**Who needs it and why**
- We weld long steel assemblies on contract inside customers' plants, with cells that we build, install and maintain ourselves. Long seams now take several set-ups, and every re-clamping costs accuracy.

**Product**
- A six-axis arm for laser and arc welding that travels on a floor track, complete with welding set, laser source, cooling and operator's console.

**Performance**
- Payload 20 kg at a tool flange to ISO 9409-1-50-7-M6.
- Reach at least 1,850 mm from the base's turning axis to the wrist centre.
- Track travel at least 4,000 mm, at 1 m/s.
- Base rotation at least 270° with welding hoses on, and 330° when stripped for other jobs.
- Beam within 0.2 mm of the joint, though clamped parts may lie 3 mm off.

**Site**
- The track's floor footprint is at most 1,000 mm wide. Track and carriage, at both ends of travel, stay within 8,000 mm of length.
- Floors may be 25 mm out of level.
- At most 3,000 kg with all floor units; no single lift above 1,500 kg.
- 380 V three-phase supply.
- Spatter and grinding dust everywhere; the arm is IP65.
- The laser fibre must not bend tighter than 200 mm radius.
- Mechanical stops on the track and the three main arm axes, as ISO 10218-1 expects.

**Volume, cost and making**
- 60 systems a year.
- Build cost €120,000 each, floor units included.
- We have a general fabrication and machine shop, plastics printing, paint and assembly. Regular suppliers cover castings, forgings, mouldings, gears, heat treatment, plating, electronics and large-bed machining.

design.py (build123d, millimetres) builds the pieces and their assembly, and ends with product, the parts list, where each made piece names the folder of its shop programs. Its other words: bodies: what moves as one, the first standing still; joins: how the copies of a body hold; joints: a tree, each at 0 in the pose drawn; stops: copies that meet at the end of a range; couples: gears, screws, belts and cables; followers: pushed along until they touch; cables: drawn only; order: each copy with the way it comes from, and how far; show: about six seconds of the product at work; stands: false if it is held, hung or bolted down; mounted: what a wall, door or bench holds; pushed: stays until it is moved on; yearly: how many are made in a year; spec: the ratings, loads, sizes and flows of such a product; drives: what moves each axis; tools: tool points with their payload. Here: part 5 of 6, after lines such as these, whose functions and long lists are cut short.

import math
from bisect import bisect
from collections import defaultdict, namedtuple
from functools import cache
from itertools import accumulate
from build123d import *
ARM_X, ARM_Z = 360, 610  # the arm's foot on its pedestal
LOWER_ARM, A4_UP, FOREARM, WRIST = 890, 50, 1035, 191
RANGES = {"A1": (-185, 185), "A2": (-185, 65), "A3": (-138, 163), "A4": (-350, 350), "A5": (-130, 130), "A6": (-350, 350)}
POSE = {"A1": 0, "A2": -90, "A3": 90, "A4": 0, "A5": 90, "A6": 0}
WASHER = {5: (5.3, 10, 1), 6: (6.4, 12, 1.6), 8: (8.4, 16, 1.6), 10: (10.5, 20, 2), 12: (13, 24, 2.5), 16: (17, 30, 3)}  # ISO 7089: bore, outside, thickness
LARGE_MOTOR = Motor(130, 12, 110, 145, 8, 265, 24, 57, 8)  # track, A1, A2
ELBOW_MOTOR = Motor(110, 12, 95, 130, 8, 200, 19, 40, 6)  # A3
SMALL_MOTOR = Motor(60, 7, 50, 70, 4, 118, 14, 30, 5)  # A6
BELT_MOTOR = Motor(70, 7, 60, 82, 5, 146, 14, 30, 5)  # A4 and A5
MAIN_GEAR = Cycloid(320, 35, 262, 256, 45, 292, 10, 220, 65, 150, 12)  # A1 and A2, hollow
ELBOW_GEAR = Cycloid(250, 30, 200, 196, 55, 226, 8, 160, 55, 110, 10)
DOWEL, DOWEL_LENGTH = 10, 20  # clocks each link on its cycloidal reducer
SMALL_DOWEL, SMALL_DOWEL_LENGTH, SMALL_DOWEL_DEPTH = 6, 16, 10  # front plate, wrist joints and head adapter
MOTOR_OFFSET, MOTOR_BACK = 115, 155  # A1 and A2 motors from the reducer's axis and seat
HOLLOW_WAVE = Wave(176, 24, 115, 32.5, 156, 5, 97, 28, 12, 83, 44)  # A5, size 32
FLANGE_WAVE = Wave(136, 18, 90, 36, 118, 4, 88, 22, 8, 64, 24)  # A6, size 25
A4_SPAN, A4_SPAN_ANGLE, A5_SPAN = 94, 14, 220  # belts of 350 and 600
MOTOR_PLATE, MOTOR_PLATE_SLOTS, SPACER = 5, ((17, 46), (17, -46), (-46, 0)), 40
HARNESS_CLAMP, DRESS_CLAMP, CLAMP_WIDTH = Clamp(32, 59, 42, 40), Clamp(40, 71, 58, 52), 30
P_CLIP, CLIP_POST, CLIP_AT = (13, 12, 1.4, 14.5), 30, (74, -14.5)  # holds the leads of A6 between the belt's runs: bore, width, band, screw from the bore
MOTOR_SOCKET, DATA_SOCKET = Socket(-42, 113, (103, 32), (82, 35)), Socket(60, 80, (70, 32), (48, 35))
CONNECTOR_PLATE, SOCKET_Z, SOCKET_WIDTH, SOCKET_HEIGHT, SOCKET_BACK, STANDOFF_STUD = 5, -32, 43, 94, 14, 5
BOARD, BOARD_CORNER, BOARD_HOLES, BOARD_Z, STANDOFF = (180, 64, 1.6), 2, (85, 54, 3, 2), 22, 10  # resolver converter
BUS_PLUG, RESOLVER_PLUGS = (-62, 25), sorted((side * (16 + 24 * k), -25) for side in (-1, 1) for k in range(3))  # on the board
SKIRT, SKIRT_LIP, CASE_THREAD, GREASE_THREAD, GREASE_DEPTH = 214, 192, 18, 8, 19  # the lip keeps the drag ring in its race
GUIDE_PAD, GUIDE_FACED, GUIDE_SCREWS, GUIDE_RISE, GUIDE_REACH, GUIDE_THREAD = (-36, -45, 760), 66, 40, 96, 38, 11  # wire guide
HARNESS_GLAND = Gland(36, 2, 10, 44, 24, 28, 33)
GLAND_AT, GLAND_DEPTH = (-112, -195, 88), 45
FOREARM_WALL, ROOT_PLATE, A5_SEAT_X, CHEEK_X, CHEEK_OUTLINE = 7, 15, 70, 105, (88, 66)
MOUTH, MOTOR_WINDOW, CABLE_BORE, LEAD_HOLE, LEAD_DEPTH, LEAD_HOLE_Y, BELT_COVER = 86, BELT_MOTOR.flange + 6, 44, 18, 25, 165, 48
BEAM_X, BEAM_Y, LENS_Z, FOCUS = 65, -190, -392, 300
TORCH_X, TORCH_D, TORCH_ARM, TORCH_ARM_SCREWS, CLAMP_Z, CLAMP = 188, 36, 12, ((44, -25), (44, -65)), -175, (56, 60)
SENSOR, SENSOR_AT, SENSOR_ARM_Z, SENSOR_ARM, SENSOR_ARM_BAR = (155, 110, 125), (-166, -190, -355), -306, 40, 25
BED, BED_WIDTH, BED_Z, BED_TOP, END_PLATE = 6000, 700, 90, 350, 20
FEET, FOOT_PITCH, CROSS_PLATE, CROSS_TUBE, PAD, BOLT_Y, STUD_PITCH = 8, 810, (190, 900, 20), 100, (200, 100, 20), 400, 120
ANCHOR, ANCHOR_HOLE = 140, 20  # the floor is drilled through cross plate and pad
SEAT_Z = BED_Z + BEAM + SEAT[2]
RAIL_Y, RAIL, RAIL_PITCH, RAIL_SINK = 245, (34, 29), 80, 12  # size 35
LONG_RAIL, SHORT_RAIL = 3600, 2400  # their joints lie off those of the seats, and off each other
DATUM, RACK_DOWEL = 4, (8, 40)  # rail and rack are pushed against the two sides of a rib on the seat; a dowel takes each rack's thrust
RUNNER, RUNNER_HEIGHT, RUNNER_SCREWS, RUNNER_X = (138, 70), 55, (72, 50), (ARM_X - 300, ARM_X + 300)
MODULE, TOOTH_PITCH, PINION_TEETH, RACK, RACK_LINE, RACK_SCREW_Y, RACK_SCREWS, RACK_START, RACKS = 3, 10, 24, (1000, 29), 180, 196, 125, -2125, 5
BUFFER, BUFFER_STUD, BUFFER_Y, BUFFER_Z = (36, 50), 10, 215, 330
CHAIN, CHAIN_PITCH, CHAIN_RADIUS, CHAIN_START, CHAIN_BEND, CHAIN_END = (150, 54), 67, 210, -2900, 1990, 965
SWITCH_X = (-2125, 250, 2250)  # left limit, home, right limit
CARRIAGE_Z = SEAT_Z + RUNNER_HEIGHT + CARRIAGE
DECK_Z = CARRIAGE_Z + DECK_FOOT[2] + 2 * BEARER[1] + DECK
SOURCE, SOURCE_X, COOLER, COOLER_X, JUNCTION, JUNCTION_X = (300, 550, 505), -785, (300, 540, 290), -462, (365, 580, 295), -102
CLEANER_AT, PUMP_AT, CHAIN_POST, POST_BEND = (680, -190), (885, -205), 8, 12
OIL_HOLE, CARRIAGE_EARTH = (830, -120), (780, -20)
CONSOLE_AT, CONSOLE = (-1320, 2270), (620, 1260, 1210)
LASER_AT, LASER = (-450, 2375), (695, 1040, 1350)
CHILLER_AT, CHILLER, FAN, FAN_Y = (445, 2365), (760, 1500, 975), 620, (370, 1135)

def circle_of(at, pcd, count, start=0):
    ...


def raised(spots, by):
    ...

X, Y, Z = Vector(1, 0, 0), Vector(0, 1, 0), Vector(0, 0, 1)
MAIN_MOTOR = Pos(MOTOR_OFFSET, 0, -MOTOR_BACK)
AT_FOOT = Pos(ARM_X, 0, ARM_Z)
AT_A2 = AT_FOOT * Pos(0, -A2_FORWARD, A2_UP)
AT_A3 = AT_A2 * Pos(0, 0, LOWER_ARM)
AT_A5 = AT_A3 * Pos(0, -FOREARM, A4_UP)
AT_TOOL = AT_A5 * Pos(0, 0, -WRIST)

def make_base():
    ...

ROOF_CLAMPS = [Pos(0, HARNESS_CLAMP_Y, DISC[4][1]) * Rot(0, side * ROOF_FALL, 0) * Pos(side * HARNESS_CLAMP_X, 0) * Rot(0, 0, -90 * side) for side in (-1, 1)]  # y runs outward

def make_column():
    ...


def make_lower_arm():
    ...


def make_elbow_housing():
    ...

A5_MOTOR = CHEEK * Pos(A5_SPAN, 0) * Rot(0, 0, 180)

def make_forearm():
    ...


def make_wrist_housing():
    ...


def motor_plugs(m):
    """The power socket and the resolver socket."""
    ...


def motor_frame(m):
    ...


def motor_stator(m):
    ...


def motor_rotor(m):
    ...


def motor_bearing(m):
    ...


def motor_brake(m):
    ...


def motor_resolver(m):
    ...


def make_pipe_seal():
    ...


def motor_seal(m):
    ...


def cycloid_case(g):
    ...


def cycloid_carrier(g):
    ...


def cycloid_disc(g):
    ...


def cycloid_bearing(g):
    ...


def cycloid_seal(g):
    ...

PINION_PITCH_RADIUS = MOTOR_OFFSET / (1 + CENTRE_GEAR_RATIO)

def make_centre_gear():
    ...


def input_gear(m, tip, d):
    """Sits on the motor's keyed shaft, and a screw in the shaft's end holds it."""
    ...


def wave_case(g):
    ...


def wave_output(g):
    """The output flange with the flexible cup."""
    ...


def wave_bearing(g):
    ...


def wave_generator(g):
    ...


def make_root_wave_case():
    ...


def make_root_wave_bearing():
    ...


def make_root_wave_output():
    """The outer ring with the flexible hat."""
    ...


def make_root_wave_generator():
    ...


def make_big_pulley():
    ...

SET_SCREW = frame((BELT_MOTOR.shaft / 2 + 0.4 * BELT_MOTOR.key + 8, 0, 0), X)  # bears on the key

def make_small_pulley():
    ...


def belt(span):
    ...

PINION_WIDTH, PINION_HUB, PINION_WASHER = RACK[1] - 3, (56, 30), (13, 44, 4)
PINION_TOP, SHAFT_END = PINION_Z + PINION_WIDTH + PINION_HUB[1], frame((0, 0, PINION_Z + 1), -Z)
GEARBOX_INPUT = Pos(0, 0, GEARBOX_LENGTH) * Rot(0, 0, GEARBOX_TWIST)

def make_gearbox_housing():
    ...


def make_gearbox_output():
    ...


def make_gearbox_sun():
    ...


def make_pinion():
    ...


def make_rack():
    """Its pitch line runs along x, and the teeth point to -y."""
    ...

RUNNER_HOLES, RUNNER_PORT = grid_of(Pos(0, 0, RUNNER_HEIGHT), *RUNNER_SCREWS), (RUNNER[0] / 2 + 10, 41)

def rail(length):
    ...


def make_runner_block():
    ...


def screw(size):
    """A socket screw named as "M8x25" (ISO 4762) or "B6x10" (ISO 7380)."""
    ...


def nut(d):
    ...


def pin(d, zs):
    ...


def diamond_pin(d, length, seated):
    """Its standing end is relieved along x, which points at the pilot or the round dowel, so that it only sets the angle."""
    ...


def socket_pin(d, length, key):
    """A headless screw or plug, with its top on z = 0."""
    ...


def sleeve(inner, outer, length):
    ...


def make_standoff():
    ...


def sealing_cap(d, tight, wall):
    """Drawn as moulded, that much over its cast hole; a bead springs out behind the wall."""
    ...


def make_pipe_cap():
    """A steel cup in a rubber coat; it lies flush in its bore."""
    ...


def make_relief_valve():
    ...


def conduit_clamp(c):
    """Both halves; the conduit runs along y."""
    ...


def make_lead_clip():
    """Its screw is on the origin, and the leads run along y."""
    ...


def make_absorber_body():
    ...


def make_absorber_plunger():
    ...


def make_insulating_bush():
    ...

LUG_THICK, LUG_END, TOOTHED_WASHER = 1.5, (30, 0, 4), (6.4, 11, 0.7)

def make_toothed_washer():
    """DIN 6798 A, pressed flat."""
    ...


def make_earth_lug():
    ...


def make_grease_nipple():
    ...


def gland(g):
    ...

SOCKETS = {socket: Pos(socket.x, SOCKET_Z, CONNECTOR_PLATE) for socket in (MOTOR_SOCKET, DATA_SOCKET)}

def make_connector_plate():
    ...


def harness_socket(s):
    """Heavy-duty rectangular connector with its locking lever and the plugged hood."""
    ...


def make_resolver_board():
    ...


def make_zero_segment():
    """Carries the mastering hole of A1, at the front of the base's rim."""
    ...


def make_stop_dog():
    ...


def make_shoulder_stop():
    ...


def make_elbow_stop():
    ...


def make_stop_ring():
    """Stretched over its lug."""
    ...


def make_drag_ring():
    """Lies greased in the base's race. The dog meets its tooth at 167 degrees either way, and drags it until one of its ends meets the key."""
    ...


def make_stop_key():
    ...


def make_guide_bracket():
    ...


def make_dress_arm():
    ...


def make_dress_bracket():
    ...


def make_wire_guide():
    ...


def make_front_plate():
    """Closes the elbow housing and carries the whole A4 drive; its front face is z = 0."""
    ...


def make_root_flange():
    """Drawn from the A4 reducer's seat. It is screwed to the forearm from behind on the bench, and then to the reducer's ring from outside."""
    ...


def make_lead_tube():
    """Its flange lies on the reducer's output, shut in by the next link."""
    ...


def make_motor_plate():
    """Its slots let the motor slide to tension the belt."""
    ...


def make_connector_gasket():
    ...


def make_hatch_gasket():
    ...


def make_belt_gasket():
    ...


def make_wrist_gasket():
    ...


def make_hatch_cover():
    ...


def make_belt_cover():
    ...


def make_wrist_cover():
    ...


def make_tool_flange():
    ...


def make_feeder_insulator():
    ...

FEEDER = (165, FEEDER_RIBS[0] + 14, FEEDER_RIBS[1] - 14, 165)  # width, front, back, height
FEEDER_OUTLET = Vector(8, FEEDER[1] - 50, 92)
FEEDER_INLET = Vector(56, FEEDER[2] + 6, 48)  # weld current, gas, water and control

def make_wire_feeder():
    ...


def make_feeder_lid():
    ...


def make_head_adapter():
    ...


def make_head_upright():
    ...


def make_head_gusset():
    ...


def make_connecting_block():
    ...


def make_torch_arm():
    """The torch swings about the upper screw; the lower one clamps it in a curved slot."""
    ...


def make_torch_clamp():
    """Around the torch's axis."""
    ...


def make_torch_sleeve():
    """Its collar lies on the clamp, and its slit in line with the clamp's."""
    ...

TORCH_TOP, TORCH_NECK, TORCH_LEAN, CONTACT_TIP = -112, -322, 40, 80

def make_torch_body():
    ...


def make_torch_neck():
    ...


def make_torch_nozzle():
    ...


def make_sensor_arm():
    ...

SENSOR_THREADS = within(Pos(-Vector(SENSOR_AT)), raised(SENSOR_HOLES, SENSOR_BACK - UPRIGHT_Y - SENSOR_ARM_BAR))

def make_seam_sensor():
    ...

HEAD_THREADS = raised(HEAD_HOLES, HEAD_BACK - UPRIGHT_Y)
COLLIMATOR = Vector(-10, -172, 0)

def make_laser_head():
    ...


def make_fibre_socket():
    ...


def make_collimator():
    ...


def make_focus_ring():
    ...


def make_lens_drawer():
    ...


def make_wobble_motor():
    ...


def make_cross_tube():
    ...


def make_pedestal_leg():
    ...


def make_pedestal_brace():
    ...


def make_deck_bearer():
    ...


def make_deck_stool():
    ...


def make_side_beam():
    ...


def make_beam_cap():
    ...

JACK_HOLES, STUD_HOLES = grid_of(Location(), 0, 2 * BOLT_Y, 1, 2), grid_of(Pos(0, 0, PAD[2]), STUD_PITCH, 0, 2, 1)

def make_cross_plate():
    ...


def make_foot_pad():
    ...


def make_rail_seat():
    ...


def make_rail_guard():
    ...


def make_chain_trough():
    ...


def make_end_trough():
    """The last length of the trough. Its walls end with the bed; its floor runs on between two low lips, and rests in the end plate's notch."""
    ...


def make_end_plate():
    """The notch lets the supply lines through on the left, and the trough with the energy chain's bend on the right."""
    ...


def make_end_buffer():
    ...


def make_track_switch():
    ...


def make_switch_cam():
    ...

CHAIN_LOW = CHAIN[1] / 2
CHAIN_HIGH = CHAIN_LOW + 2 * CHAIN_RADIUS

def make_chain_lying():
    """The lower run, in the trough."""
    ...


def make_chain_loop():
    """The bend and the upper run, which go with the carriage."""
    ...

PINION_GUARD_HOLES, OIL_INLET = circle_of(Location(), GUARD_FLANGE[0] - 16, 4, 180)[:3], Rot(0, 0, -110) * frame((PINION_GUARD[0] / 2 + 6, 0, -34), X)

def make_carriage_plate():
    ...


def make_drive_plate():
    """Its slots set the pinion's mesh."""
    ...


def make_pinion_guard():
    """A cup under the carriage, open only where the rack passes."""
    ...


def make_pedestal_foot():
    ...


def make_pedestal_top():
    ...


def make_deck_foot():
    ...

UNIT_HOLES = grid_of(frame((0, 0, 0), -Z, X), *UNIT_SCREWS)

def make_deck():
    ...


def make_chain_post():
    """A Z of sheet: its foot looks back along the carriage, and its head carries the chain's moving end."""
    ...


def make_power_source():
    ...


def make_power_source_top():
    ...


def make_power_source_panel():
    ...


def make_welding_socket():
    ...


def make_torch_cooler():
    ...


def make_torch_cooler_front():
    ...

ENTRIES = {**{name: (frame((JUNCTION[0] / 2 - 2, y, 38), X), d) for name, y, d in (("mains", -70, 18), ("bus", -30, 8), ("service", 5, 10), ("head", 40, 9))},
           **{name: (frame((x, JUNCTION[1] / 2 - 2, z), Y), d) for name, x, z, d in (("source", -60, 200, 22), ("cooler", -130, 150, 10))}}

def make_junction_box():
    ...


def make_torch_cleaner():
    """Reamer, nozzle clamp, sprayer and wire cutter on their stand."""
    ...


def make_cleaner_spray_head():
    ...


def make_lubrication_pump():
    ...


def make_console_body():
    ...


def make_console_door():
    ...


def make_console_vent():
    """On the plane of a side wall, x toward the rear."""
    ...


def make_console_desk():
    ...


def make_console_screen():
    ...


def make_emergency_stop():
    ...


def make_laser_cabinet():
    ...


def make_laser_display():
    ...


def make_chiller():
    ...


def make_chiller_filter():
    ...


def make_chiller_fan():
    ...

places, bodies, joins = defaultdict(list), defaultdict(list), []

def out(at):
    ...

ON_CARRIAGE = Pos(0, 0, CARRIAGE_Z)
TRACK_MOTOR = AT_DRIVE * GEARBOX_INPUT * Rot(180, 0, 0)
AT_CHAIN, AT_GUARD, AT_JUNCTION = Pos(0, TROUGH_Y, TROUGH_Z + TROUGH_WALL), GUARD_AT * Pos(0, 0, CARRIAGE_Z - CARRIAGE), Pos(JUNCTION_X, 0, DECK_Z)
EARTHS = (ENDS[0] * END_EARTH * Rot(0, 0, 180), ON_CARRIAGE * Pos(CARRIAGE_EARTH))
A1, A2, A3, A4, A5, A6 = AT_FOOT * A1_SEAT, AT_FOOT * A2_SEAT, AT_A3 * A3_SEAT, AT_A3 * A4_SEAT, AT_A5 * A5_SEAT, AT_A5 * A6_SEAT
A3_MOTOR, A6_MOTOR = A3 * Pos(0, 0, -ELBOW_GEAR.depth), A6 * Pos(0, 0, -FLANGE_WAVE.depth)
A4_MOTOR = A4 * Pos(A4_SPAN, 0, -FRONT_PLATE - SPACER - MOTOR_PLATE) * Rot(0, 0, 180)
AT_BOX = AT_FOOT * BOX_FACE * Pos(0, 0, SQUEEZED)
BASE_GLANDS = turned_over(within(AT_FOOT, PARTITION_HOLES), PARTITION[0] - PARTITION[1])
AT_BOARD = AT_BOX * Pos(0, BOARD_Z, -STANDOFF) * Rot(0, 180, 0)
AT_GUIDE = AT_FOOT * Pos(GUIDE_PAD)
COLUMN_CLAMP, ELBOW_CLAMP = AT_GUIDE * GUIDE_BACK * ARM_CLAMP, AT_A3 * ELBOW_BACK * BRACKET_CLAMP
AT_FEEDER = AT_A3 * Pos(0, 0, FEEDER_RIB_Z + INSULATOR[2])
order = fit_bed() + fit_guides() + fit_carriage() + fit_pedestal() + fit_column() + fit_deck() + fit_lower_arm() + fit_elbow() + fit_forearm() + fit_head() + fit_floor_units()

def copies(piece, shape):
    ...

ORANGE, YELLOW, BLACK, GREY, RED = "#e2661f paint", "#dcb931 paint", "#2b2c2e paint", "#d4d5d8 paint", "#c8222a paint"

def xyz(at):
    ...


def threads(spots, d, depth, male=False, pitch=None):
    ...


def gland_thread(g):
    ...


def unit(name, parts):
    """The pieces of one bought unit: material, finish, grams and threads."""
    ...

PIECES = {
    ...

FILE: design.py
    **unit("planetary gearbox 120, 10 to 1, 210 N m, 335 peak", {"Gearbox housing": ("steel", BLACK, 6200, threads(circle_of(GEARBOX_INPUT, LARGE_MOTOR.pcd, 4, 45), 8, 20)),
                                                       "Gearbox output": ("alloy steel", "bright steel", 2600, threads([SHAFT_END], 12, 28)), "Gearbox sun": ("alloy steel", "bright steel", 550)}),
    **unit("helical rack and pinion set, module 3, 24 teeth, hardened and ground", {"Rack": ("steel C45", "blackened steel", 5700), "Pinion": ("alloy steel", "bright steel", 1130)}),
    **unit("profile rail and carriage 35, long, 6000 long in two matched lengths, 60.2 kN", {
        "Rail": ("bearing steel", "ground steel", 22680), "Short rail": ("bearing steel", "ground steel", 15120), "Runner block": ("bearing steel", "ground steel", 1900, threads(RUNNER_HOLES, 8, 14))}),
    **unit("timing pulley HTD 5M, 40 teeth, 15 mm belt, one flange, bolted", {"Big pulley": ("aluminium", "aluminium", 110)}),
    **unit("timing pulley HTD 5M, 24 teeth, 15 mm belt, one flange, bore 14, keyway", {"Small pulley": ("aluminium", "aluminium", 55, threads(raised([SET_SCREW], 1), 4, 9))}),
    **unit("timing belt HTD 5M, 15 wide, endless, 350 long", {"A4 belt": ("rubber CR", "black rubber", 20)}),
    **unit("timing belt HTD 5M, 15 wide, endless, 600 long", {"A5 belt": ("rubber CR", "black rubber", 35)}),
    **unit("energy chain 150 x 54, pitch 67, radius 210, with end brackets", {"Chain lying": ("PA6-GF30", "black plastic", 9200), "Chain loop": ("PA6-GF30", "black plastic", 3200)}),
    **unit("cellular rubber buffer 36 x 50, stud M8", {"End buffer": ("rubber NR", "#c9b96a rubber", 70, threads([Location()], 8, BUFFER_STUD, True))}),
    **unit("hydraulic shock absorber M45, stroke 50, 740 J, with foot", {"Absorber body": ("steel", "blackened steel", 2200), "Absorber plunger": ("steel", "bright steel", 200)}),
    **unit("inductive proximity sensor 24 V, range 8, with rail foot", {"Track switch": ("PBT-GF30", "black plastic", 120)}),
    **unit("heavy-duty rectangular connector 16 B with hood, modular, 6 poles of 40 A, 24 of 16 A and earth, 500 V", {"Motor socket": ("aluminium", "grey paint", 480)}),
    **unit("heavy-duty rectangular connector 6 B with hood, 24 poles and earth, 250 V 10 A", {"Data socket": ("aluminium", "grey paint", 300)}),
    **unit("tubular earth lug M6, 16 mm2", {"Earth lug": ("copper", "tin", 7)}), **unit("toothed lock washer DIN 6798 A 6.4", {"Toothed washer": ("spring steel", "zinc steel", 0.4)}),
    **unit("hexagon standoff M3 x 10, male-female, brass", {"Standoff": ("brass", "brass", 2, threads([Pos(0, 0, STANDOFF)], 3, 7) + threads([Location()], 3, STANDOFF_STUD, True))}),
    **{name: {"bought": f"diamond locating pin {name[12:]}, m6, hardened and ground", "material": "alloy steel", "finish": "ground steel", "grams": grams} for name, grams in (("Diamond pin 10x20", 10), ("Diamond pin 6x16", 3))},
    **unit("pipe clamp DIN 3015-1, group 4, with rubber insert for 32", {"Harness clamp": ("PP", "black plastic", 35)}), **unit("pipe clamp DIN 3015-1, group 5, for 40", {"Dress clamp": ("PP", "black plastic", 55)}),
    **unit("loop clamp for leads of 13, PA6, screw M5", {"Lead clip": ("PA6", "black plastic", 1.4)}), **unit("spacer sleeve 10 x 5.3 x 30", {"Clip post": ("aluminium", "aluminium", 4.5)}),
    **unit("grease nipple DIN 71412 M8 x 1", {"Grease nipple": ("steel", "zinc steel", 7, threads([Location()], GREASE_THREAD, 5.5, True, 1))}),
    **unit("grease relief valve M8 x 1, opens at 0.2 bar", {"Relief valve": ("steel", "blackened steel", 7, threads([Location()], GREASE_THREAD, 5.5, True, 1))}),
    **unit("rotary shaft seal 80 x 100 x 10, type A, nbr", {"Pipe seal": ("rubber NBR", "black rubber", 62)}),
    **unit("insulating shoulder washer M6, 8 x 3.5, collar 14 x 3", {"Insulating bush": ("PA6-GF30", "black plastic", 1)}),
    **unit("spacer sleeve 10 x 5.3 x 40", {"Spacer": ("aluminium", "aluminium", 6)}),
    **unit("shaft end washer 44 x 13 x 4", {"Pinion washer": ("steel", "blackened steel", 43)}),
    **unit("gearbox end cap 72 x 9, NBR on a steel cup", {"Pipe cap": ("rubber NBR", "black rubber", 45)}), **unit("beaded sealing cap 86", {"Mouth cap": ("rubber NBR", ORANGE, 30)}),
    **unit("conduit gland M36 x 2 with sealing insert, conduit 32", {"Harness gland": ("PA6", "black plastic", 30, gland_thread(HARNESS_GLAND))}),
    **unit("wire conduit coupler M16", {"Wire guide": ("acetal (POM)", "black plastic", 110, threads([Location()], 16, 22, True))}),
    **unit("robot wire feeder, four rollers, with gas valve, 24 V 80 W", {"Wire feeder": ("aluminium", "#3c3d40 paint", 5700), "Feeder lid": ("PC", "#b5283c plastic", 300)}),
    **unit("laser welding head 2 kW with wobble mirror, QBH socket, collimator 100, focus 300", {
        "Laser head": ("aluminium", "aluminium", 4700, threads(HEAD_THREADS, 6, 10)), "Fibre socket": ("aluminium", BLACK, 700), "Collimator": ("aluminium", BLACK, 1100),
        "Focus ring": ("aluminium", RED, 40), "Wobble motor": ("aluminium", BLACK, 400), "Lens drawer": ("aluminium", RED, 20)}),
    **unit("water-cooled robot welding torch 500 A", {"Torch body": ("aluminium", "aluminium", 650), "Torch neck": ("brass", "brass", 350), "Torch nozzle": ("copper", "nickel", 150)}),
    **unit("laser line seam sensor 24 V", {"Seam sensor": ("aluminium", "#a82b3e paint", 900, threads(SENSOR_THREADS, 6, 12))}),
    **unit("MIG welding power source 380 V 500 A, with fieldbus interface", {"Power source": ("steel", "#323334 paint", 46000, threads(UNIT_HOLES, 8, 16)), "Power source top": ("ABS", RED, 3000),
                                                    "Power source panel": ("PC", "#e4e6ea plastic", 600), "Welding socket": ("brass", "brass", 100)}),
    **unit("torch water cooler 380 V 260 W", {"Torch cooler": ("steel", "#e2e2e2 paint", 19000, threads(UNIT_HOLES, 8, 16)), "Torch cooler front": ("ABS", RED, 900)}),
    **unit("junction box IP65 with circuit breakers, 24 V supply, fieldbus switch, I/O block and wobble driver", {"Junction box": ("steel", "#dedee2 paint", 18000)}),
    **unit("torch cleaning station with stand, 24 V, 6 bar", {"Torch cleaner": ("steel", "#38393b paint", 24000), "Cleaner spray head": ("aluminium", "aluminium", 300)}),
    **unit("electric lubrication pump 3 l, 24 V 40 W, with distributor", {"Lubrication pump": ("PA6", "#e6e6e8 plastic", 4500)}),
    **unit("laser welding console with main switch, circuit breakers, touch screen and emergency stop", {
        "Console body": ("steel", "#25253c paint", 150000), "Console door": ("steel", "#dedad8 paint", 9000), "Console vent": ("steel", "#a5a19c paint", 5000),
        "Console desk": ("steel", "white paint", 1500), "Console screen": ("ABS", "#8b8b85 plastic", 1200), "Emergency stop": ("PA6", "red plastic", 60)}),
    **unit("fibre laser source 2 kW in its cabinet, 380 V", {"Laser cabinet": ("steel", "#ecedee paint", 220000), "Laser display": ("glass", "#2c2810 plastic", 500)}),
    **unit("two-circuit water chiller, 380 V", {"Chiller": ("steel", "#e6e6e4 paint", 260000), "Chiller filter": ("steel", "#c3c4d6 paint", 3000), "Chiller fan": ("steel", BLACK, 11000)}),
    **unit("bonded anchor rod M16, 140 over the floor", {"Anchor stud": ("steel", "grey steel", 190, threads([Location()], 16, ANCHOR, True))}),
    "Jack screw": {"bought": "ISO4026 M20x150", "finish": "grey steel"}, "Set screw": {"bought": "ISO4026 M4x8"},
    **{name: {"bought": f"ISO4032 {name[4:]}", "finish": "blackened steel"} for name in places if name.startswith("Nut ")},
    **{name: {"bought": f"ISO7089 {name[7:]}", "finish": "blackened steel"} for name in places if name.startswith("Washer ")},
    **{name: {"bought": f"ISO2338 {name[6:]}"} for name in places if name.startswith("Dowel ")},
    **{name: {"bought": f"{'ISO4762' if name[6] == 'M' else 'ISO7380'} M{name[7:]}", "finish": "blackened steel"} for name in places if name.startswith("Screw ")},
}
PIECES["Cross plate"]["threads"] = threads(JACK_HOLES, 20, CROSS_PLATE[2])


def hinge(name, on, moves, at, axis):
    limits = {"range": [end - POSE[name] for end in RANGES[name]]} if name in RANGES else {}
    return {"name": name, "type": "hinge", "on": on, "moves": moves, "at": xyz(at), "axis": xyz(axis), **limits}


def idler(name, on, at, axis):
    return hinge(name, on, name, at, axis)


def geared(follows, drive, ratio, *between):
    return {"follows": follows, "drive": drive, "ratio": ratio, "between": list(between), "unit": True}


def drive(joint, motor, copy, rated, peak, speed):
    return {"joint": joint, "by": [f"{motor} motor stator-{copy}", f"{motor} motor rotor-{copy}"], "rated": rated, "peak": peak, "speed": speed, "brake": True}


def via(link, at, point, way):
    """A cable's point and direction, given in a link's own coordinates."""
    return [link, xyz(at * Pos(point)), xyz(((at * Pos(way)).position - at.position).normalized())]


def plug(link, at, m, k):
    socket = at * motor_plugs(m)[k]
    return [link, xyz(socket), xyz(-out(socket))]


def cable(d, *through, finish="black rubber"):
    return {"d": d, "finish": finish, "through": list(through)}


def through_chain(y, inward=0):
    """A line's way through the energy chain, which has two layers."""
    here, low, high = AT_CHAIN * Pos(0, y), CHAIN_LOW + inward, CHAIN_HIGH - inward
    return [via("bed", here, (-BED / 2 - END_PLATE, 0, low), X), via("bed", here, (CHAIN_START, 0, low), X), via("carriage", here, (CHAIN_BEND, 0, low), X),
            via("carriage", here, (CHAIN_BEND + CHAIN_RADIUS - inward, 0, CHAIN_LOW + CHAIN_RADIUS), Z), via("carriage", here, (CHAIN_BEND, 0, high), -X), via("carriage", here, (CHAIN_END + 20, 0, high), -X)]


def through_clamp(link, at, c, x=0, z=0, way=1):
    return [via(link, at, (x, way * y, c.height / 2 + z), Y * way) for y in (-CLAMP_WIDTH / 2, CLAMP_WIDTH / 2)]


def entry(name, way=1):
    """Through one of the junction box's glands: outward, or inward with way -1."""
    return [via("carriage", AT_JUNCTION * ENTRIES[name][0], (0, 0, z), Z * way) for z in (0, 20)[::way]]


WORLD = Location()
ON_COLUMN = lambda point, way: via("column", AT_FOOT, point, way)
IN_BASE = lambda point, way: via("carriage", AT_FOOT, point, way)
IN_LINK = lambda point, way: via("lower arm", AT_A2, point, way)
IN_ELBOW = lambda point, way: via("elbow", AT_A3, point, way)
IN_FOREARM = lambda point, way: via("forearm", AT_A5, point, way)
AT_HEAD = lambda point, way: via("flange", AT_TOOL, point, way)
RIDING = lambda point, way: via("carriage", WORLD, point, way)
ON_BED = lambda point, way: via("bed", WORLD, point, way)
ON_BOARD = lambda spot: via("carriage", AT_BOARD, (*spot, BOARD[2] + 7), Z)
ON_SOCKET = lambda socket: via("carriage", AT_BOX * SOCKETS[socket], (0, 0, SOCKET_HEIGHT), -Z)
BEHIND_SOCKET = lambda socket, way: via("carriage", AT_BOX * SOCKETS[socket], (0, 0, -SOCKET_BACK), way)
BEHIND_UNIT = lambda at, size, x, y, way: via("bed", Pos(at) * Pos(0, size[1]), (x, y, 200), way)
MOTOR_START, ARM_START = [via("carriage", at, (0, 0, -22), Z) for at in BASE_GLANDS]
MOTOR_BRANCH, HARNESS_SPLIT = ON_COLUMN((20, 8, 335), Z), IN_ELBOW((-66, *GLAND_AT[1:]), X)
CONDUIT_START, CONDUIT_END = through_clamp("column", AT_FOOT * ROOF_CLAMPS[0], HARNESS_CLAMP)[0], IN_ELBOW(Vector(GLAND_AT) - X * 10, X)
DRESS_JOIN, DRESS_START = IN_BASE((-17, 12, 80), Z), ON_COLUMN((-30, 24, 478), (-0.35, 0.25, 1))
DRESS_END = through_clamp("elbow", ELBOW_CLAMP, DRESS_CLAMP, way=-1)
THROUGH_PEDESTAL = [*entry("service"), RIDING((200, -20, 500), (1, -0.4, 0)), RIDING((540, -90, 515), X)]
FROM_BEHIND = lambda x, z: [RIDING((110, 440, z + 25), X), RIDING((ARM_X + x, 250, z), -Y), RIDING((ARM_X + x, 120, z), -Y), DRESS_JOIN]
OIL_SPLIT, OIL_Z = RIDING((*OIL_HOLE, CARRIAGE_Z - 14), -Z), SEAT_Z + RUNNER_PORT[1]
OIL_WAYS = {(RUNNER_X[1], -RAIL_Y): [((820, -170), (-0.3, -1))], (RUNNER_X[0], -RAIL_Y): [((790, -125), (-1, 0)), ((205, -168), (-1, 0))],
            (RUNNER_X[1], RAIL_Y): [((800, -70), (-0.6, 1)), ((735, 130), (0, 1)), ((772, 222), (0, 1))], (RUNNER_X[0], RAIL_Y): [((790, -80), (-1, 1)), ((250, 150), (-1, 0.6))]}
THROUGH_A4 = lambda x, z: [HARNESS_SPLIT, IN_ELBOW((x - 26, -196, 76 + z), (1, -0.1, -0.7)), IN_ELBOW((x, -230, A4_UP + z), -Y), IN_FOREARM((x, 660, z), -Y)]
CLIP_X = CHEEK_X + CLIP_POST + P_CLIP[0] / 2 + P_CLIP[2]
# The harness coils in the base's bell, and winds inside the lower arm, which gives A3 its slack; the dress pack hangs in a bow that takes up A2 and A3
MOTOR_COIL = (((-80, 14, 76), (-1, -1, -0.3)), ((-80, -140, 28), (1, -1, -0.3)), ((124, -110, 24), (0.6, 1, 0.25)), ((95, 40, 78), (-1, 0.7, 0.6)), ((23, 48, 146), (-0.65, -0.4, 1)), ((9, 21, 212), (0.15, -0.3, 1)))
ARM_COIL = (((-123, -14, 90), (-0.15, -1, -0.1)), ((-15, -144, 74), (1, -0.2, 0)), ((121, -51, 92), (0, 1, 0.3)), ((51, 14, 144), (-1, -0.15, 0.6)), ((9, -18, 215), (-0.05, -0.15, 1)))
LINK_SLACK = (((-295, 59, -71), (-0.05, -0.45, 1)), ((-256, 7, 45), (0.45, -0.2, 1)), ((-222, 0, 137), (0.25, 0.2, 1)), ((-228, 49, 288), (-0.5, 0.1, 1)), ((-284, 0, 400), (-0.15, -0.95, 1)),
              ((-264, -47, 500), (0.35, 0, 1)), ((-242, 0, 602), (-0.05, 1, 0.95)), ((-270, 46, 700), (-0.3, 0, 1)), ((-290, 23, 816), (-0.25, -0.15, 1)), ((-311, -41, 920), (0.1, -1, 0.75)))
DRESS_BOW = [ON_COLUMN((20, 315, 1055), (0.6, 1, 0.05)), IN_ELBOW((410, 955, -460), (1, 0.65, 0.45)), IN_ELBOW((500, 895, -65), (-0.8, -1, 0.7)), IN_ELBOW((210, 415, 145), (-1, -0.45, 0.5))]
HOSE_WAY = [IN_FOREARM((35, 470, 240), (0.1, -1, 0)), IN_FOREARM((70, 140, 206), (0.16, -1, -0.27))]
EARTH_LEAD, OIL_TUBE = "#9db52c plastic", "#d9d4c0 plastic"

# Supply: the controller, with its fuses and seven drive channels, stands in a cabinet of its own.
#   Its lines and those of the floor units are laid on site to the left end of the trough, where they begin here
#   380 V motor channels: track (held to 14 A), A1, A2 (14 A, 42 A peak), A3 (6.5 A, 20 A), A4 and A5 (2.2 A, 6.6 A), A6 (1.4 A, 4.2 A), the track's by a cable of its own, the arm's by the motor cable, the motor socket and the harness.
#     At the axes' full speeds the motors give back 330 V at most.
#   24 V, 6 A: the seven spring brakes, in the motor leads; they close when the stop circuit opens the drives' contactor.
#   24 V, 0.5 A, buffered by the controller's battery: the resolver board, by the data cable and its own fuse.
#     It excites the arm's six resolvers, samples them together at 16 kHz with 16 bits, and answers on RS-422.
#   24 V, 0.1 A: the three track switches, each by its lead.
#   24 V, 8 A: feeder with gas valve, seam sensor, wobble motor, cleaner and pump, from the junction box.
#   Fieldbus: from the controller by the energy chain to the junction box, and on to power source, seam sensor, wobble driver and the I/O of cleaner and pump.
#   380 V, 32 A: power source and torch cooler, each by a breaker in the junction box.
#   Weld current, 300 A in 70 mm2: power source, dress pack, feeder, torch hose, torch; and back from the work by the energy chain.
#   380 V, 32 A: the console, which feeds laser and chiller. Its emergency stop cuts drives, laser and arc.
#   Earth: a lead each to bed and carriage, the sockets' earth contacts to the base, and a core of each motor lead to the link that carries the motor.
# Through A1 go three loose bundles and the wire, and fill a third of its pipe. Each lies free for 1.1 m or more between two clamps, which takes the twist; its single leads keep bends of three diameters.
# The fibre is laid whole, plug first, before them; it enters no box, and keeps bends of 200.
CABLES = [
    cable(24, *through_chain(12), RIDING((800, -35, 665), (-1, 0.2, 0)), RIDING((685, 70, 690), (-0.3, 1, 0)), RIDING((635, 395, 690), (-0.15, 1, 0)),
          RIDING((498, 497, 688), (-1, -0.15, 0)), ON_SOCKET(MOTOR_SOCKET)),  # motors and brakes of the arm
    cable(10, *through_chain(31, 10), RIDING((810, -10, 630), (-1, 0.2, 0)), RIDING((712, 70, 655), (-0.3, 1, 0)), RIDING((655, 420, 660), (-0.4, 1, 0)),
          RIDING((420, 525, 680), -X), ON_SOCKET(DATA_SOCKET)),  # data
    cable(16, *through_chain(46, -8), RIDING((926, 0, 664), (-1, 0.65, 0.65)), plug("carriage", TRACK_MOTOR, LARGE_MOTOR, 0)),  # track motor and brake
    cable(8, *through_chain(60, -8), RIDING((945, 3, 650), (-1, 0, 0.2)), RIDING((905, 22, 700), (-0.2, 0.5, 1)), plug("carriage", TRACK_MOTOR, LARGE_MOTOR, 1)),  # track resolver
    cable(18, *through_chain(-56, 8), RIDING((770, -88, 545), (-1, 0.15, -0.6)), RIDING((560, -70, 482), -X), *entry("mains", -1)),
    cable(8, *through_chain(-56, -12), RIDING((770, -75, 570), (-1, 0.2, -0.6)), RIDING((560, -48, 500), -X), *entry("bus", -1)),  # fieldbus
    cable(16, *through_chain(-37, 8), RIDING((740, -30, 520), (-1, 0.6, -0.5)), RIDING((560, 50, 470), (-1, 0.3, 0)), RIDING((430, 170, 470), Y), RIDING((230, 400, 480), -X),
          RIDING((SOURCE_X + 80, 400, DECK_Z + 40), -X), RIDING((SOURCE_X - 30, SOURCE[1] / 2, DECK_Z + 60), -Y)),  # work return
    cable(18, *through_chain(-12), RIDING((543, -5, 490), (-1, 0.12, 0)), DRESS_JOIN),  # fibre, gas and the head's water
    cable(6, *through_chain(-26, -12), RIDING((760, -75, 660), (-1, -0.3, 0.3)), via("carriage", ON_CARRIAGE * Pos(CLEANER_AT), (0, 55, 400), -Y)),  # the cleaner's air
    cable(7, *through_chain(58, 12), RIDING((895, 22, 560), -Z), RIDING((880, -5, 420), (-0.3, -0.2, -1)), via("carriage", EARTHS[1], LUG_END, -X), finish=EARTH_LEAD),
    cable(7, through_chain(58, 12)[0], ON_BED((-2965, 27, 268), (0.1, 1, 0.5)), via("bed", EARTHS[0], LUG_END, -X), finish=EARTH_LEAD),
    *[cable(5, ON_BED((-BED / 2 - END_PLATE, -140, 230 + 6 * k), X), ON_BED((-2700, -150, 276 + 6 * k), X), ON_BED((x - 40, -150, 276 + 6 * k), X), ON_BED((x, 16 - RACK_SCREW_Y, SEAT_Z + 13), -Y))
      for k, x in enumerate(SWITCH_X)],  # track switches
    cable(6, *THROUGH_PEDESTAL, RIDING((610, -85, 600), (0.3, -0.1, 1)), via("carriage", ON_CARRIAGE * Pos(CLEANER_AT), (-50, 55, 350), -Y)),  # torch cleaner
    cable(6, *THROUGH_PEDESTAL, RIDING((770, -115, 500), (1, -1, 0.6)), via("carriage", ON_CARRIAGE * Pos(PUMP_AT), (-67, 20, 250), X)),  # lubrication pump
    cable(10, via("carriage", ON_CARRIAGE * Pos(PUMP_AT), (-8, 48, 250), Y), RIDING((865, -108, 550), (-0.2, 0, -1)), OIL_SPLIT, finish=OIL_TUBE),  # its five tubes
    *[cable(4, OIL_SPLIT, *[RIDING((*point, OIL_Z), (*way, 0)) for point, way in ways], RIDING((x + RUNNER_PORT[0], y, OIL_Z), -X), finish=OIL_TUBE) for (x, y), ways in OIL_WAYS.items()],
    cable(4, OIL_SPLIT, RIDING((790, -10, 291), (-0.2, 1, 0)), via("carriage", AT_GUARD * OIL_INLET, (0, 0, 0), -Z), via("carriage", AT_GUARD * OIL_INLET, (0, 0, -5), -Z), finish=OIL_TUBE),
    cable(22, RIDING((SOURCE_X, SOURCE[1] / 2, DECK_Z + 200), Y), RIDING((SOURCE_X + 110, 385, DECK_Z + 200), X), RIDING((JUNCTION_X - 145, 410, DECK_Z + 200), (1, -0.2, 0)),
          *entry("source", -1)),  # the power source's mains and fieldbus
    cable(10, RIDING((COOLER_X, COOLER[1] / 2, DECK_Z + 150), Y), RIDING((COOLER_X + 120, 360, DECK_Z + 150), X), *entry("cooler", -1)),  # the cooler's mains
    cable(16, RIDING((SOURCE_X + 60, SOURCE[1] / 2, DECK_Z + 90), Y), RIDING((SOURCE_X + 190, 425, DECK_Z + 85), X), *FROM_BEHIND(-10, 510)),  # weld current
    cable(16, RIDING((COOLER_X, COOLER[1] / 2, DECK_Z + 60), Y), RIDING((COOLER_X + 130, 420, DECK_Z + 60), X), *FROM_BEHIND(-35, 490)),  # the torch's water, out and back
    cable(9, *entry("head"), RIDING((230, 35, 500), X), DRESS_JOIN),  # leads of feeder, sensor and wobble motor
    cable(20, BEHIND_UNIT(CONSOLE_AT, CONSOLE, 100, 300, -Y), BEHIND_UNIT(CONSOLE_AT, CONSOLE, 100, 0, -Y)),  # mains
    cable(20, BEHIND_UNIT(CONSOLE_AT, CONSOLE, 220, 0, Y), BEHIND_UNIT(LASER_AT, LASER, -450, 330, X), BEHIND_UNIT(LASER_AT, LASER, -150, -6, -Y)),  # laser's supply and interlock
    cable(25, BEHIND_UNIT(LASER_AT, LASER, 150, -6, Y), BEHIND_UNIT(CHILLER_AT, CHILLER, -520, 160, X), BEHIND_UNIT(CHILLER_AT, CHILLER, -250, 0, -Y)),  # chiller's supply and hoses
    cable(20, BEHIND_SOCKET(MOTOR_SOCKET, -Z), MOTOR_START), cable(12, BEHIND_SOCKET(MOTOR_SOCKET, -Z), ARM_START),
    *[cable(6, ON_BOARD(spot), MOTOR_START if k < 2 else ARM_START) for k, spot in enumerate(RESOLVER_PLUGS)],
    cable(6, ON_BOARD(BUS_PLUG), via("carriage", AT_BOARD, (BUS_PLUG[0] - 10, -18, 45), -Y), BEHIND_SOCKET(DATA_SOCKET, Z)),  # the board's supply and bus
    cable(26, MOTOR_START, via("carriage", BASE_GLANDS[0], (0, 0, HARNESS_GLAND.height), Z), *[IN_BASE(*point) for point in MOTOR_COIL], MOTOR_BRANCH),  # leads of A1 and A2: 12, 12, 7 and 7
    *[cable(d, MOTOR_BRANCH, ON_COLUMN((30, 5, 388), (0.75, -0.05, 1)), *through_clamp("column", AT_FOOT * ROOF_CLAMPS[1], HARNESS_CLAMP, *spot), ON_COLUMN(point, way), plug("column", motor * MAIN_MOTOR, LARGE_MOTOR, k))
      for motor, k, d, spot, point, way in ((A1, 0, 12, (-7, 2), (183, 130, 500), (-0.5, 0.75, 1)), (A1, 1, 7, (-2, 10), (160, 130, 540), (-0.2, 0.8, 1)),
                                            (A2, 0, 12, (7, -2), (235, 35, 500), (0.5, 0.2, 1)), (A2, 1, 7, (2, -10), (280, 45, 500), (0.6, 0.2, 1)))],
    cable(22, ARM_START, via("carriage", BASE_GLANDS[1], (0, 0, HARNESS_GLAND.height), Z), *[IN_BASE(*point) for point in ARM_COIL],
          ON_COLUMN((6, -20, 350), (-0.15, 0, 1)), ON_COLUMN((-37, -11, 403), (-1, 0.25, 0.4)), CONDUIT_START),  # leads of A3 to A6: 8 and seven of 6
    cable(32, *through_clamp("column", AT_FOOT * ROOF_CLAMPS[0], HARNESS_CLAMP), ON_COLUMN((-225, -29, 410), (-1, -0.6, 0.3)), *[IN_LINK(*point) for point in LINK_SLACK],
          IN_ELBOW(Vector(GLAND_AT) - X * HARNESS_GLAND.height, X), CONDUIT_END), cable(22, CONDUIT_END, HARNESS_SPLIT),  # the same leads in their conduit
    *[cable(d, HARNESS_SPLIT, IN_ELBOW((20, -85, 108), (0.6, 1, -0.2)), IN_ELBOW((100, -15, 81), (1, 0.3 - 0.4 * k, 0)), IN_ELBOW((154, 20 - 40 * k, 38), -Z),
            plug("elbow", A3_MOTOR, ELBOW_MOTOR, k)) for k, d in enumerate((8, 6))],
    *[cable(6, HARNESS_SPLIT, IN_ELBOW((20, -100, 95), (0.4, 1, 0)), IN_ELBOW((58, -42, 84 + 4 * k), (1, 0, -0.1)), plug("elbow", A4_MOTOR, BELT_MOTOR, k)) for k in (0, 1)],
    *[cable(6, *THROUGH_A4(-4, z / 2), IN_FOREARM((-52, 330, z), -Y), IN_FOREARM((-68, 239, 2 * z), -Y), plug("forearm", AT_A5 * A5_MOTOR, BELT_MOTOR, k)) for k, z in enumerate((-7, 7))],
    *[cable(6, *THROUGH_A4(4, z), IN_FOREARM((30, 300, 16 * z), -Y), IN_FOREARM((49, 191, 14 * z), (0.2, -1, -0.13 * z)), IN_FOREARM((92, LEAD_HOLE_Y, z), X),
            IN_FOREARM((CLIP_X, 110, z), -Y), IN_FOREARM((CLIP_X, CLIP_AT[0], z), -Y), IN_FOREARM((CLIP_X + 3, 21, z), (-0.1, -1, 0)), IN_FOREARM((CLIP_X - 22, -4, z), (-1, -0.1, 0)), via("wrist", AT_A5, (45, -z, 8), -X),
            *[via("wrist", AT_A5, point, way) for point, way in (((-21, -z, 17), -X), ((-50, -z, 45), Z), ((-21, -2 * z, 75), X), ((5, -3.5 * z, 53), (0.2, 0, -1)))],
            plug("wrist", A6_MOTOR, SMALL_MOTOR, k)) for k, z in enumerate((3.2, -3.2))],
    cable(31, DRESS_JOIN, IN_BASE((-17, 12, 220), Z), ON_COLUMN((-17, 12, 385), Z), DRESS_START),  # the dress pack: weld current, water, gas, leads and fibre
    cable(40, DRESS_START, *through_clamp("column", COLUMN_CLAMP, DRESS_CLAMP, way=-1), *DRESS_BOW, *DRESS_END),  # the same in its conduit, behind the lower arm
    cable(26, DRESS_END[1], via("elbow", AT_FEEDER, FEEDER_INLET, -Y)),
    cable(8, *through_chain(-37, -12), RIDING((760, -45, 575), (-1, 0.4, -0.5)), RIDING((520, 25, 515), (-1, 0.1, 0)), IN_BASE((6, 28, 70), Z), IN_BASE((4, 29, 220), Z), ON_COLUMN((4, 30, 392), Z),
          ON_COLUMN((3, 39, 570), Z), ON_COLUMN((6, 30, 705), (0, -0.3, 1)), via("column", AT_GUIDE, (GUIDE_REACH, 0, GUIDE_RISE - 22), Z), finish="#e3e0cf plastic"),  # wire conduit
    cable(8, via("column", AT_GUIDE, (GUIDE_REACH, 0, GUIDE_RISE + 125), Z), ON_COLUMN((80, 125, 1205), (0.5, 1, 0.5)), IN_ELBOW((260, 695, -125), (0.3, 1, 0.5)), IN_ELBOW((165, 850, 105), (-0.6, -0.5, 1)),
          IN_ELBOW((5, 505, 280), (-0.35, -1, 0.3)), via("elbow", AT_FEEDER, (22 - FEEDER[0] / 2, FEEDER[2] + 55, FEEDER[3] - 16), -Y), finish="#e3e0cf plastic"),  # wire conduit
    cable(38, via("elbow", AT_FEEDER, FEEDER_OUTLET, -Y), *HOSE_WAY, IN_FOREARM((130, -90, 84), (0.35, -1, -1)),
          IN_FOREARM((178, -182, -100), (0.15, -0.2, -1)), AT_HEAD((TORCH_X, BEAM_Y, TORCH_TOP), -Z)),  # torch hose
    cable(8, AT_HEAD((TORCH_X, BEAM_Y, TORCH_TOP), (-0.6, 0.2, 1)), AT_HEAD((155, -150, -98), (-0.6, 1, -0.75)), AT_HEAD((BEAM_X + 38, -165, -180), -X)),  # the head's water and leads
    cable(8, DRESS_END[1], IN_ELBOW((92, 20, 236), -Y), IN_ELBOW((88, -150, 252), (-0.1, -1, 0.1)), *HOSE_WAY, IN_FOREARM((72, -100, 75), (-0.25, -0.8, -0.9)),
          AT_HEAD(COLLIMATOR + Y * -4, -Z)),  # the fibre passes the feeder, and lies in the torch hose's sleeve
    cable(5, AT_HEAD((-48, -137, -110), -X), AT_HEAD((-75, -140, -170), -Z), AT_HEAD((-105, -165, SENSOR_AT[2] + SENSOR[2] / 2), -Z)),  # seam sensor
]


if __name__ == "__main__":
    assembly = Compound(children=[
        *copies("Cross plate", make_cross_plate()),  # Cross plate
        *copies("Side beam", make_side_beam()),  # Side beam
        *copies("Cross tube", make_cross_tube()),  # Cross tube
        *copies("Beam cap", make_beam_cap()),  # Beam cap
        *copies("Rail seat", make_rail_seat()),  # Rail seat
        *copies("Chain trough", make_chain_trough()),  # Chain trough
        *copies("End trough", make_end_trough()),  # End trough
        *copies("Foot pad", make_foot_pad()),  # Foot pad
        *copies("Anchor stud", pin(16, (-ANCHOR, 0))),  # Anchor stud
        *copies("Jack screw", socket_pin(20, 150, 10)),  # Jack screw
        *copies("Rail", rail(LONG_RAIL)),  # Rail
        *copies("Short rail", rail(SHORT_RAIL)),  # Short rail
        *copies("Rack", make_rack()),  # Rack
        *copies("Dowel 8x40", pin(RACK_DOWEL[0], (0, RACK_DOWEL[1]))),  # Dowel 8x40
        *copies("Track switch", make_track_switch()),  # Track switch
        *copies("Runner block", make_runner_block()),  # Runner block
        *copies("Chain lying", make_chain_lying()),  # Chain lying
        *copies("Carriage plate", make_carriage_plate()),  # Carriage plate
        *copies("Switch cam", make_switch_cam()),  # Switch cam
        *copies("Earth lug", make_earth_lug()),  # Earth lug
        *copies("Toothed washer", make_toothed_washer()),  # Toothed washer
        *copies("Pinion guard", make_pinion_guard()),  # Pinion guard
        *copies("Absorber body", make_absorber_body()),  # Absorber body
        *copies("Absorber plunger", make_absorber_plunger()),  # Absorber plunger
        *copies("Gearbox housing", make_gearbox_housing()),  # Gearbox housing
        *copies("Gearbox output", make_gearbox_output()),  # Gearbox output
        *copies("Gearbox sun", make_gearbox_sun()),  # Gearbox sun
        *copies("Drive plate", make_drive_plate()),  # Drive plate
        *copies("Pinion", make_pinion()),  # Pinion
        *copies("Pinion washer", sleeve(*PINION_WASHER)),  # Pinion washer
        *copies("Large motor frame", motor_frame(LARGE_MOTOR)),  # Large motor frame
        *copies("Large motor stator", motor_stator(LARGE_MOTOR)),  # Large motor stator
        *copies("Large motor brake", motor_brake(LARGE_MOTOR)),  # Large motor brake
        *copies("Large motor resolver", motor_resolver(LARGE_MOTOR)),  # Large motor resolver
        *copies("Large motor seal", motor_seal(LARGE_MOTOR)),  # Large motor seal
        *copies("Large motor bearing", motor_bearing(LARGE_MOTOR)),  # Large motor bearing
        *copies("Large motor rotor", motor_rotor(LARGE_MOTOR)),  # Large motor rotor
        *copies("Chain post", make_chain_post()),  # Chain post
        *copies("Chain loop", make_chain_loop()),  # Chain loop
        *copies("Rail guard", make_rail_guard()),  # Rail guard
        *copies("End plate", make_end_plate()),  # End plate
        *copies("End buffer", make_end_buffer()),  # End buffer
        *copies("Pedestal foot", make_pedestal_foot()),  # Pedestal foot
        *copies("Pedestal leg", make_pedestal_leg()),  # Pedestal leg
        *copies("Pedestal brace", make_pedestal_brace()),  # Pedestal brace
        *copies("Pedestal top", make_pedestal_top()),  # Pedestal top
        *copies("Dowel 10x20", pin(DOWEL, (0, DOWEL_LENGTH))),  # Dowel 10x20
        *copies("Diamond pin 10x20", diamond_pin(DOWEL, DOWEL_LENGTH, DOWEL_LENGTH / 2)),  # Diamond pin 10x20
        *copies("Column", make_column()),  # Column
        *copies("Pipe seal", make_pipe_seal()),  # Pipe seal
        *copies("Main reducer case", cycloid_case(MAIN_GEAR)),  # Main reducer case
        *copies("Main reducer seal", cycloid_seal(MAIN_GEAR)),  # Main reducer seal
        *copies("Main reducer bearing", cycloid_bearing(MAIN_GEAR)),  # Main reducer bearing
        *copies("Main reducer carrier", cycloid_carrier(MAIN_GEAR)),  # Main reducer carrier
        *copies("Main reducer disc", cycloid_disc(MAIN_GEAR)),  # Main reducer disc
        *copies("Centre gear", make_centre_gear()),  # Centre gear
        *copies("Stop dog", make_stop_dog()),  # Stop dog
        *copies("Base", make_base()),  # Base
        *copies("Stop key", make_stop_key()),  # Stop key
        *copies("Drag ring", make_drag_ring()),  # Drag ring
        *copies("Harness gland", gland(HARNESS_GLAND)),  # Harness gland
        *copies("Zero segment", make_zero_segment()),  # Zero segment
        *copies("Connector plate", make_connector_plate()),  # Connector plate
        *copies("Motor socket", harness_socket(MOTOR_SOCKET)),  # Motor socket
        *copies("Data socket", harness_socket(DATA_SOCKET)),  # Data socket
        *copies("Standoff", make_standoff()),  # Standoff
        *copies("Resolver board", make_resolver_board()),  # Resolver board
        *copies("Connector gasket", make_connector_gasket()),  # Connector gasket
        *copies("Grease nipple", make_grease_nipple()),  # Grease nipple
        *copies("Relief valve", make_relief_valve()),  # Relief valve
        *copies("Harness clamp", conduit_clamp(HARNESS_CLAMP)),  # Harness clamp
        *copies("Main input gear", input_gear(LARGE_MOTOR, MOTOR_BACK - 50, 2 * PINION_PITCH_RADIUS - 0.2)),  # Main input gear
        *copies("Guide bracket", make_guide_bracket()),  # Guide bracket
        *copies("Wire guide", make_wire_guide()),  # Wire guide
        *copies("Dress arm", make_dress_arm()),  # Dress arm
        *copies("Dress clamp", conduit_clamp(DRESS_CLAMP)),  # Dress clamp
        *copies("Deck foot", make_deck_foot()),  # Deck foot
        *copies("Deck stool", make_deck_stool()),  # Deck stool
        *copies("Deck bearer", make_deck_bearer()),  # Deck bearer
        *copies("Deck", make_deck()),  # Deck
        *copies("Power source", make_power_source()),  # Power source
        *copies("Power source top", make_power_source_top()),  # Power source top
        *copies("Power source panel", make_power_source_panel()),  # Power source panel
        *copies("Welding socket", make_welding_socket()),  # Welding socket
        *copies("Torch cooler", make_torch_cooler()),  # Torch cooler
        *copies("Torch cooler front", make_torch_cooler_front()),  # Torch cooler front
        *copies("Junction box", make_junction_box()),  # Junction box
        *copies("Torch cleaner", make_torch_cleaner()),  # Torch cleaner
        *copies("Cleaner spray head", make_cleaner_spray_head()),  # Cleaner spray head
        *copies("Lubrication pump", make_lubrication_pump()),  # Lubrication pump
        *copies("Shoulder stop", make_shoulder_stop()),  # Shoulder stop
        *copies("Pipe cap", make_pipe_cap()),  # Pipe cap
        *copies("Lower arm", make_lower_arm()),  # Lower arm
        *copies("Stop ring", make_stop_ring()),  # Stop ring
        *copies("Elbow housing", make_elbow_housing()),  # Elbow housing
        *copies("Elbow reducer case", cycloid_case(ELBOW_GEAR)),  # Elbow reducer case
        *copies("Elbow reducer seal", cycloid_seal(ELBOW_GEAR)),  # Elbow reducer seal
        *copies("Elbow reducer bearing", cycloid_bearing(ELBOW_GEAR)),  # Elbow reducer bearing
        *copies("Elbow reducer carrier", cycloid_carrier(ELBOW_GEAR)),  # Elbow reducer carrier
        *copies("Elbow reducer disc", cycloid_disc(ELBOW_GEAR)),  # Elbow reducer disc
        *copies("Elbow stop", make_elbow_stop()),  # Elbow stop
        *copies("Dowel 6x16", pin(SMALL_DOWEL, (0, SMALL_DOWEL_LENGTH))),  # Dowel 6x16
        *copies("Diamond pin 6x16", diamond_pin(SMALL_DOWEL, SMALL_DOWEL_LENGTH, SMALL_DOWEL_DEPTH)),  # Diamond pin 6x16
        *copies("Elbow motor frame", motor_frame(ELBOW_MOTOR)),  # Elbow motor frame
        *copies("Elbow motor stator", motor_stator(ELBOW_MOTOR)),  # Elbow motor stator
        *copies("Elbow motor brake", motor_brake(ELBOW_MOTOR)),  # Elbow motor brake
        *copies("Elbow motor resolver", motor_resolver(ELBOW_MOTOR)),  # Elbow motor resolver
        *copies("Elbow motor seal", motor_seal(ELBOW_MOTOR)),  # Elbow motor seal
        *copies("Elbow motor bearing", motor_bearing(ELBOW_MOTOR)),  # Elbow motor bearing
        *copies("Elbow motor rotor", motor_rotor(ELBOW_MOTOR)),  # Elbow motor rotor
        *copies("Elbow input gear", input_gear(ELBOW_MOTOR, ELBOW_GEAR.depth + 12, 32.6)),  # Elbow input gear
        *copies("Front plate", make_front_plate()),  # Front plate
        *copies("Root wave case", make_root_wave_case()),  # Root wave case
        *copies("Root wave bearing", make_root_wave_bearing()),  # Root wave bearing
        *copies("Root wave output", make_root_wave_output()),  # Root wave output
        *copies("Root wave generator", make_root_wave_generator()),  # Root wave generator
        *copies("Spacer", sleeve(5.3, 10, SPACER)),  # Spacer
        *copies("Motor plate", make_motor_plate()),  # Motor plate
        *copies("Belt motor frame", motor_frame(BELT_MOTOR)),  # Belt motor frame
        *copies("Belt motor stator", motor_stator(BELT_MOTOR)),  # Belt motor stator
        *copies("Belt motor brake", motor_brake(BELT_MOTOR)),  # Belt motor brake
        *copies("Belt motor resolver", motor_resolver(BELT_MOTOR)),  # Belt motor resolver
        *copies("Belt motor seal", motor_seal(BELT_MOTOR)),  # Belt motor seal
        *copies("Belt motor bearing", motor_bearing(BELT_MOTOR)),  # Belt motor bearing
        *copies("Belt motor rotor", motor_rotor(BELT_MOTOR)),  # Belt motor rotor
        *copies("Small pulley", make_small_pulley()),  # Small pulley
        *copies("Set screw", socket_pin(4, 8, 2)),  # Set screw
        *copies("Hollow wave case", wave_case(HOLLOW_WAVE)),  # Hollow wave case
        *copies("Hollow wave bearing", wave_bearing(HOLLOW_WAVE)),  # Hollow wave bearing
        *copies("Hollow wave output", wave_output(HOLLOW_WAVE)),  # Hollow wave output
        *copies("Hollow wave generator", wave_generator(HOLLOW_WAVE)),  # Hollow wave generator
        *copies("Big pulley", make_big_pulley()),  # Big pulley
        *copies("A4 belt", belt(A4_SPAN)),  # A4 belt
        *copies("Hatch gasket", make_hatch_gasket()),  # Hatch gasket
        *copies("Hatch cover", make_hatch_cover()),  # Hatch cover
        *copies("Dress bracket", make_dress_bracket()),  # Dress bracket
        *copies("Lead tube", make_lead_tube()),  # Lead tube

        *copies("Root flange", make_root_flange()),  # Root flange
        *copies("Forearm", make_forearm()),  # Forearm
        *copies("Mouth cap", sealing_cap(MOUTH, 1.5, FOREARM_WALL)),  # Mouth cap
        *copies("A5 belt", belt(A5_SPAN)),  # A5 belt
        *copies("Clip post", sleeve(5.3, 10, CLIP_POST)),  # Clip post
        *copies("Lead clip", make_lead_clip()),  # Lead clip
        *copies("Belt gasket", make_belt_gasket()),  # Belt gasket
        *copies("Belt cover", make_belt_cover()),  # Belt cover
        *copies("Wrist housing", make_wrist_housing()),  # Wrist housing
        *copies("Flange wave case", wave_case(FLANGE_WAVE)),  # Flange wave case
        *copies("Flange wave bearing", wave_bearing(FLANGE_WAVE)),  # Flange wave bearing
        *copies("Flange wave output", wave_output(FLANGE_WAVE)),  # Flange wave output
        *copies("Flange wave generator", wave_generator(FLANGE_WAVE)),  # Flange wave generator
        *copies("Small motor frame", motor_frame(SMALL_MOTOR)),  # Small motor frame
        *copies("Small motor stator", motor_stator(SMALL_MOTOR)),  # Small motor stator
        *copies("Small motor brake", motor_brake(SMALL_MOTOR)),  # Small motor brake
        *copies("Small motor resolver", motor_resolver(SMALL_MOTOR)),  # Small motor resolver
        *copies("Small motor seal", motor_seal(SMALL_MOTOR)),  # Small motor seal
        *copies("Small motor bearing", motor_bearing(SMALL_MOTOR)),  # Small motor bearing
        *copies("Small motor rotor", motor_rotor(SMALL_MOTOR)),  # Small motor rotor
        *copies("Wrist gasket", make_wrist_gasket()),  # Wrist gasket
        *copies("Wrist cover", make_wrist_cover()),  # Wrist cover
        *copies("Tool flange", make_tool_flange()),  # Tool flange
        *copies("Head adapter", make_head_adapter()),  # Head adapter
        *copies("Head upright", make_head_upright()),  # Head upright
        *copies("Head gusset", make_head_gusset()),  # Head gusset
        *copies("Laser head", make_laser_head()),  # Laser head
        *copies("Fibre socket", make_fibre_socket()),  # Fibre socket
        *copies("Collimator", make_collimator()),  # Collimator
        *copies("Focus ring", make_focus_ring()),  # Focus ring
        *copies("Wobble motor", make_wobble_motor()),  # Wobble motor
        *copies("Lens drawer", make_lens_drawer()),  # Lens drawer
        *copies("Torch body", make_torch_body()),  # Torch body
        *copies("Torch neck", make_torch_neck()),  # Torch neck
        *copies("Torch nozzle", make_torch_nozzle()),  # Torch nozzle
        *copies("Torch arm", make_torch_arm()),  # Torch arm
        *copies("Connecting block", make_connecting_block()),  # Connecting block
        *copies("Torch clamp", make_torch_clamp()),  # Torch clamp
        *copies("Torch sleeve", make_torch_sleeve()),  # Torch sleeve
        *copies("Sensor arm", make_sensor_arm()),  # Sensor arm
        *copies("Seam sensor", make_seam_sensor()),  # Seam sensor
        *copies("Feeder insulator", make_feeder_insulator()),  # Feeder insulator
        *copies("Wire feeder", make_wire_feeder()),  # Wire feeder
        *copies("Feeder lid", make_feeder_lid()),  # Feeder lid
        *copies("Insulating bush", make_insulating_bush()),  # Insulating bush
        *copies("Console body", make_console_body()),  # Console body
        *copies("Console door", make_console_door()),  # Console door
        *copies("Console desk", make_console_desk()),  # Console desk
        *copies("Console screen", make_console_screen()),  # Console screen
        *copies("Emergency stop", make_emergency_stop()),  # Emergency stop
        *copies("Console vent", make_console_vent()),  # Console vent
        *copies("Laser cabinet", make_laser_cabinet()),  # Laser cabinet
        *copies("Laser display", make_laser_display()),  # Laser display
        *copies("Chiller", make_chiller()),  # Chiller
        *copies("Chiller filter", make_chiller_filter()),  # Chiller filter
        *copies("Chiller fan", make_chiller_fan()),  # Chiller fan
        *copies("Nut M20", nut(20)),  # Nut M20
        *copies("Nut M16", nut(16)),  # Nut M16
        *copies("Screw M8x30", screw("M8x30")),  # Screw M8x30
        *copies("Screw M8x35", screw("M8x35")),  # Screw M8x35
        *copies("Screw M8x20", screw("M8x20")),  # Screw M8x20
        *copies("Screw M6x16", screw("M6x16")),  # Screw M6x16
        *copies("Nut M6", nut(6)),  # Nut M6
        *copies("Screw M8x25", screw("M8x25")),  # Screw M8x25
        *copies("Screw M6x10", screw("M6x10")),  # Screw M6x10
        *copies("Washer M6", sleeve(*WASHER[6])),  # Washer M6
        *copies("Screw M8x22", screw("M8x22")),  # Screw M8x22
        *copies("Screw M12x25", screw("M12x25")),  # Screw M12x25
        *copies("Washer M10", sleeve(*WASHER[10])),  # Washer M10
        *copies("Screw M10x30", screw("M10x30")),  # Screw M10x30
        *copies("Screw M6x20", screw("M6x20")),  # Screw M6x20
        *copies("Screw B6x10", screw("B6x10")),  # Screw B6x10
        *copies("Screw M12x40", screw("M12x40")),  # Screw M12x40
        *copies("Screw M10x50", screw("M10x50")),  # Screw M10x50
        *copies("Washer M12", sleeve(*WASHER[12])),  # Washer M12
        *copies("Screw M5x20", screw("M5x20")),  # Screw M5x20
        *copies("Washer M16", sleeve(*WASHER[16])),  # Washer M16
        *copies("Screw M16x50", screw("M16x50")),  # Screw M16x50
        *copies("Screw B4x8", screw("B4x8")),  # Screw B4x8
        *copies("Screw M3x6", screw("M3x6")),  # Screw M3x6
        *copies("Screw M5x16", screw("M5x16")),  # Screw M5x16
        *copies("Screw M6x14", screw("M6x14")),  # Screw M6x14
        *copies("Screw B5x8", screw("B5x8")),  # Screw B5x8
        *copies("Screw M8x45", screw("M8x45")),  # Screw M8x45
        *copies("Screw M8x55", screw("M8x55")),  # Screw M8x55
        *copies("Screw M10x60", screw("M10x60")),  # Screw M10x60
        *copies("Screw M10x70", screw("M10x70")),  # Screw M10x70
        *copies("Screw M12x35", screw("M12x35")),  # Screw M12x35
        *copies("Screw M5x40", screw("M5x40")),  # Screw M5x40
        *copies("Screw M10x35", screw("M10x35")),  # Screw M10x35
        *copies("Screw M5x12", screw("M5x12")),  # Screw M5x12
        *copies("Washer M5", sleeve(*WASHER[5])),  # Washer M5
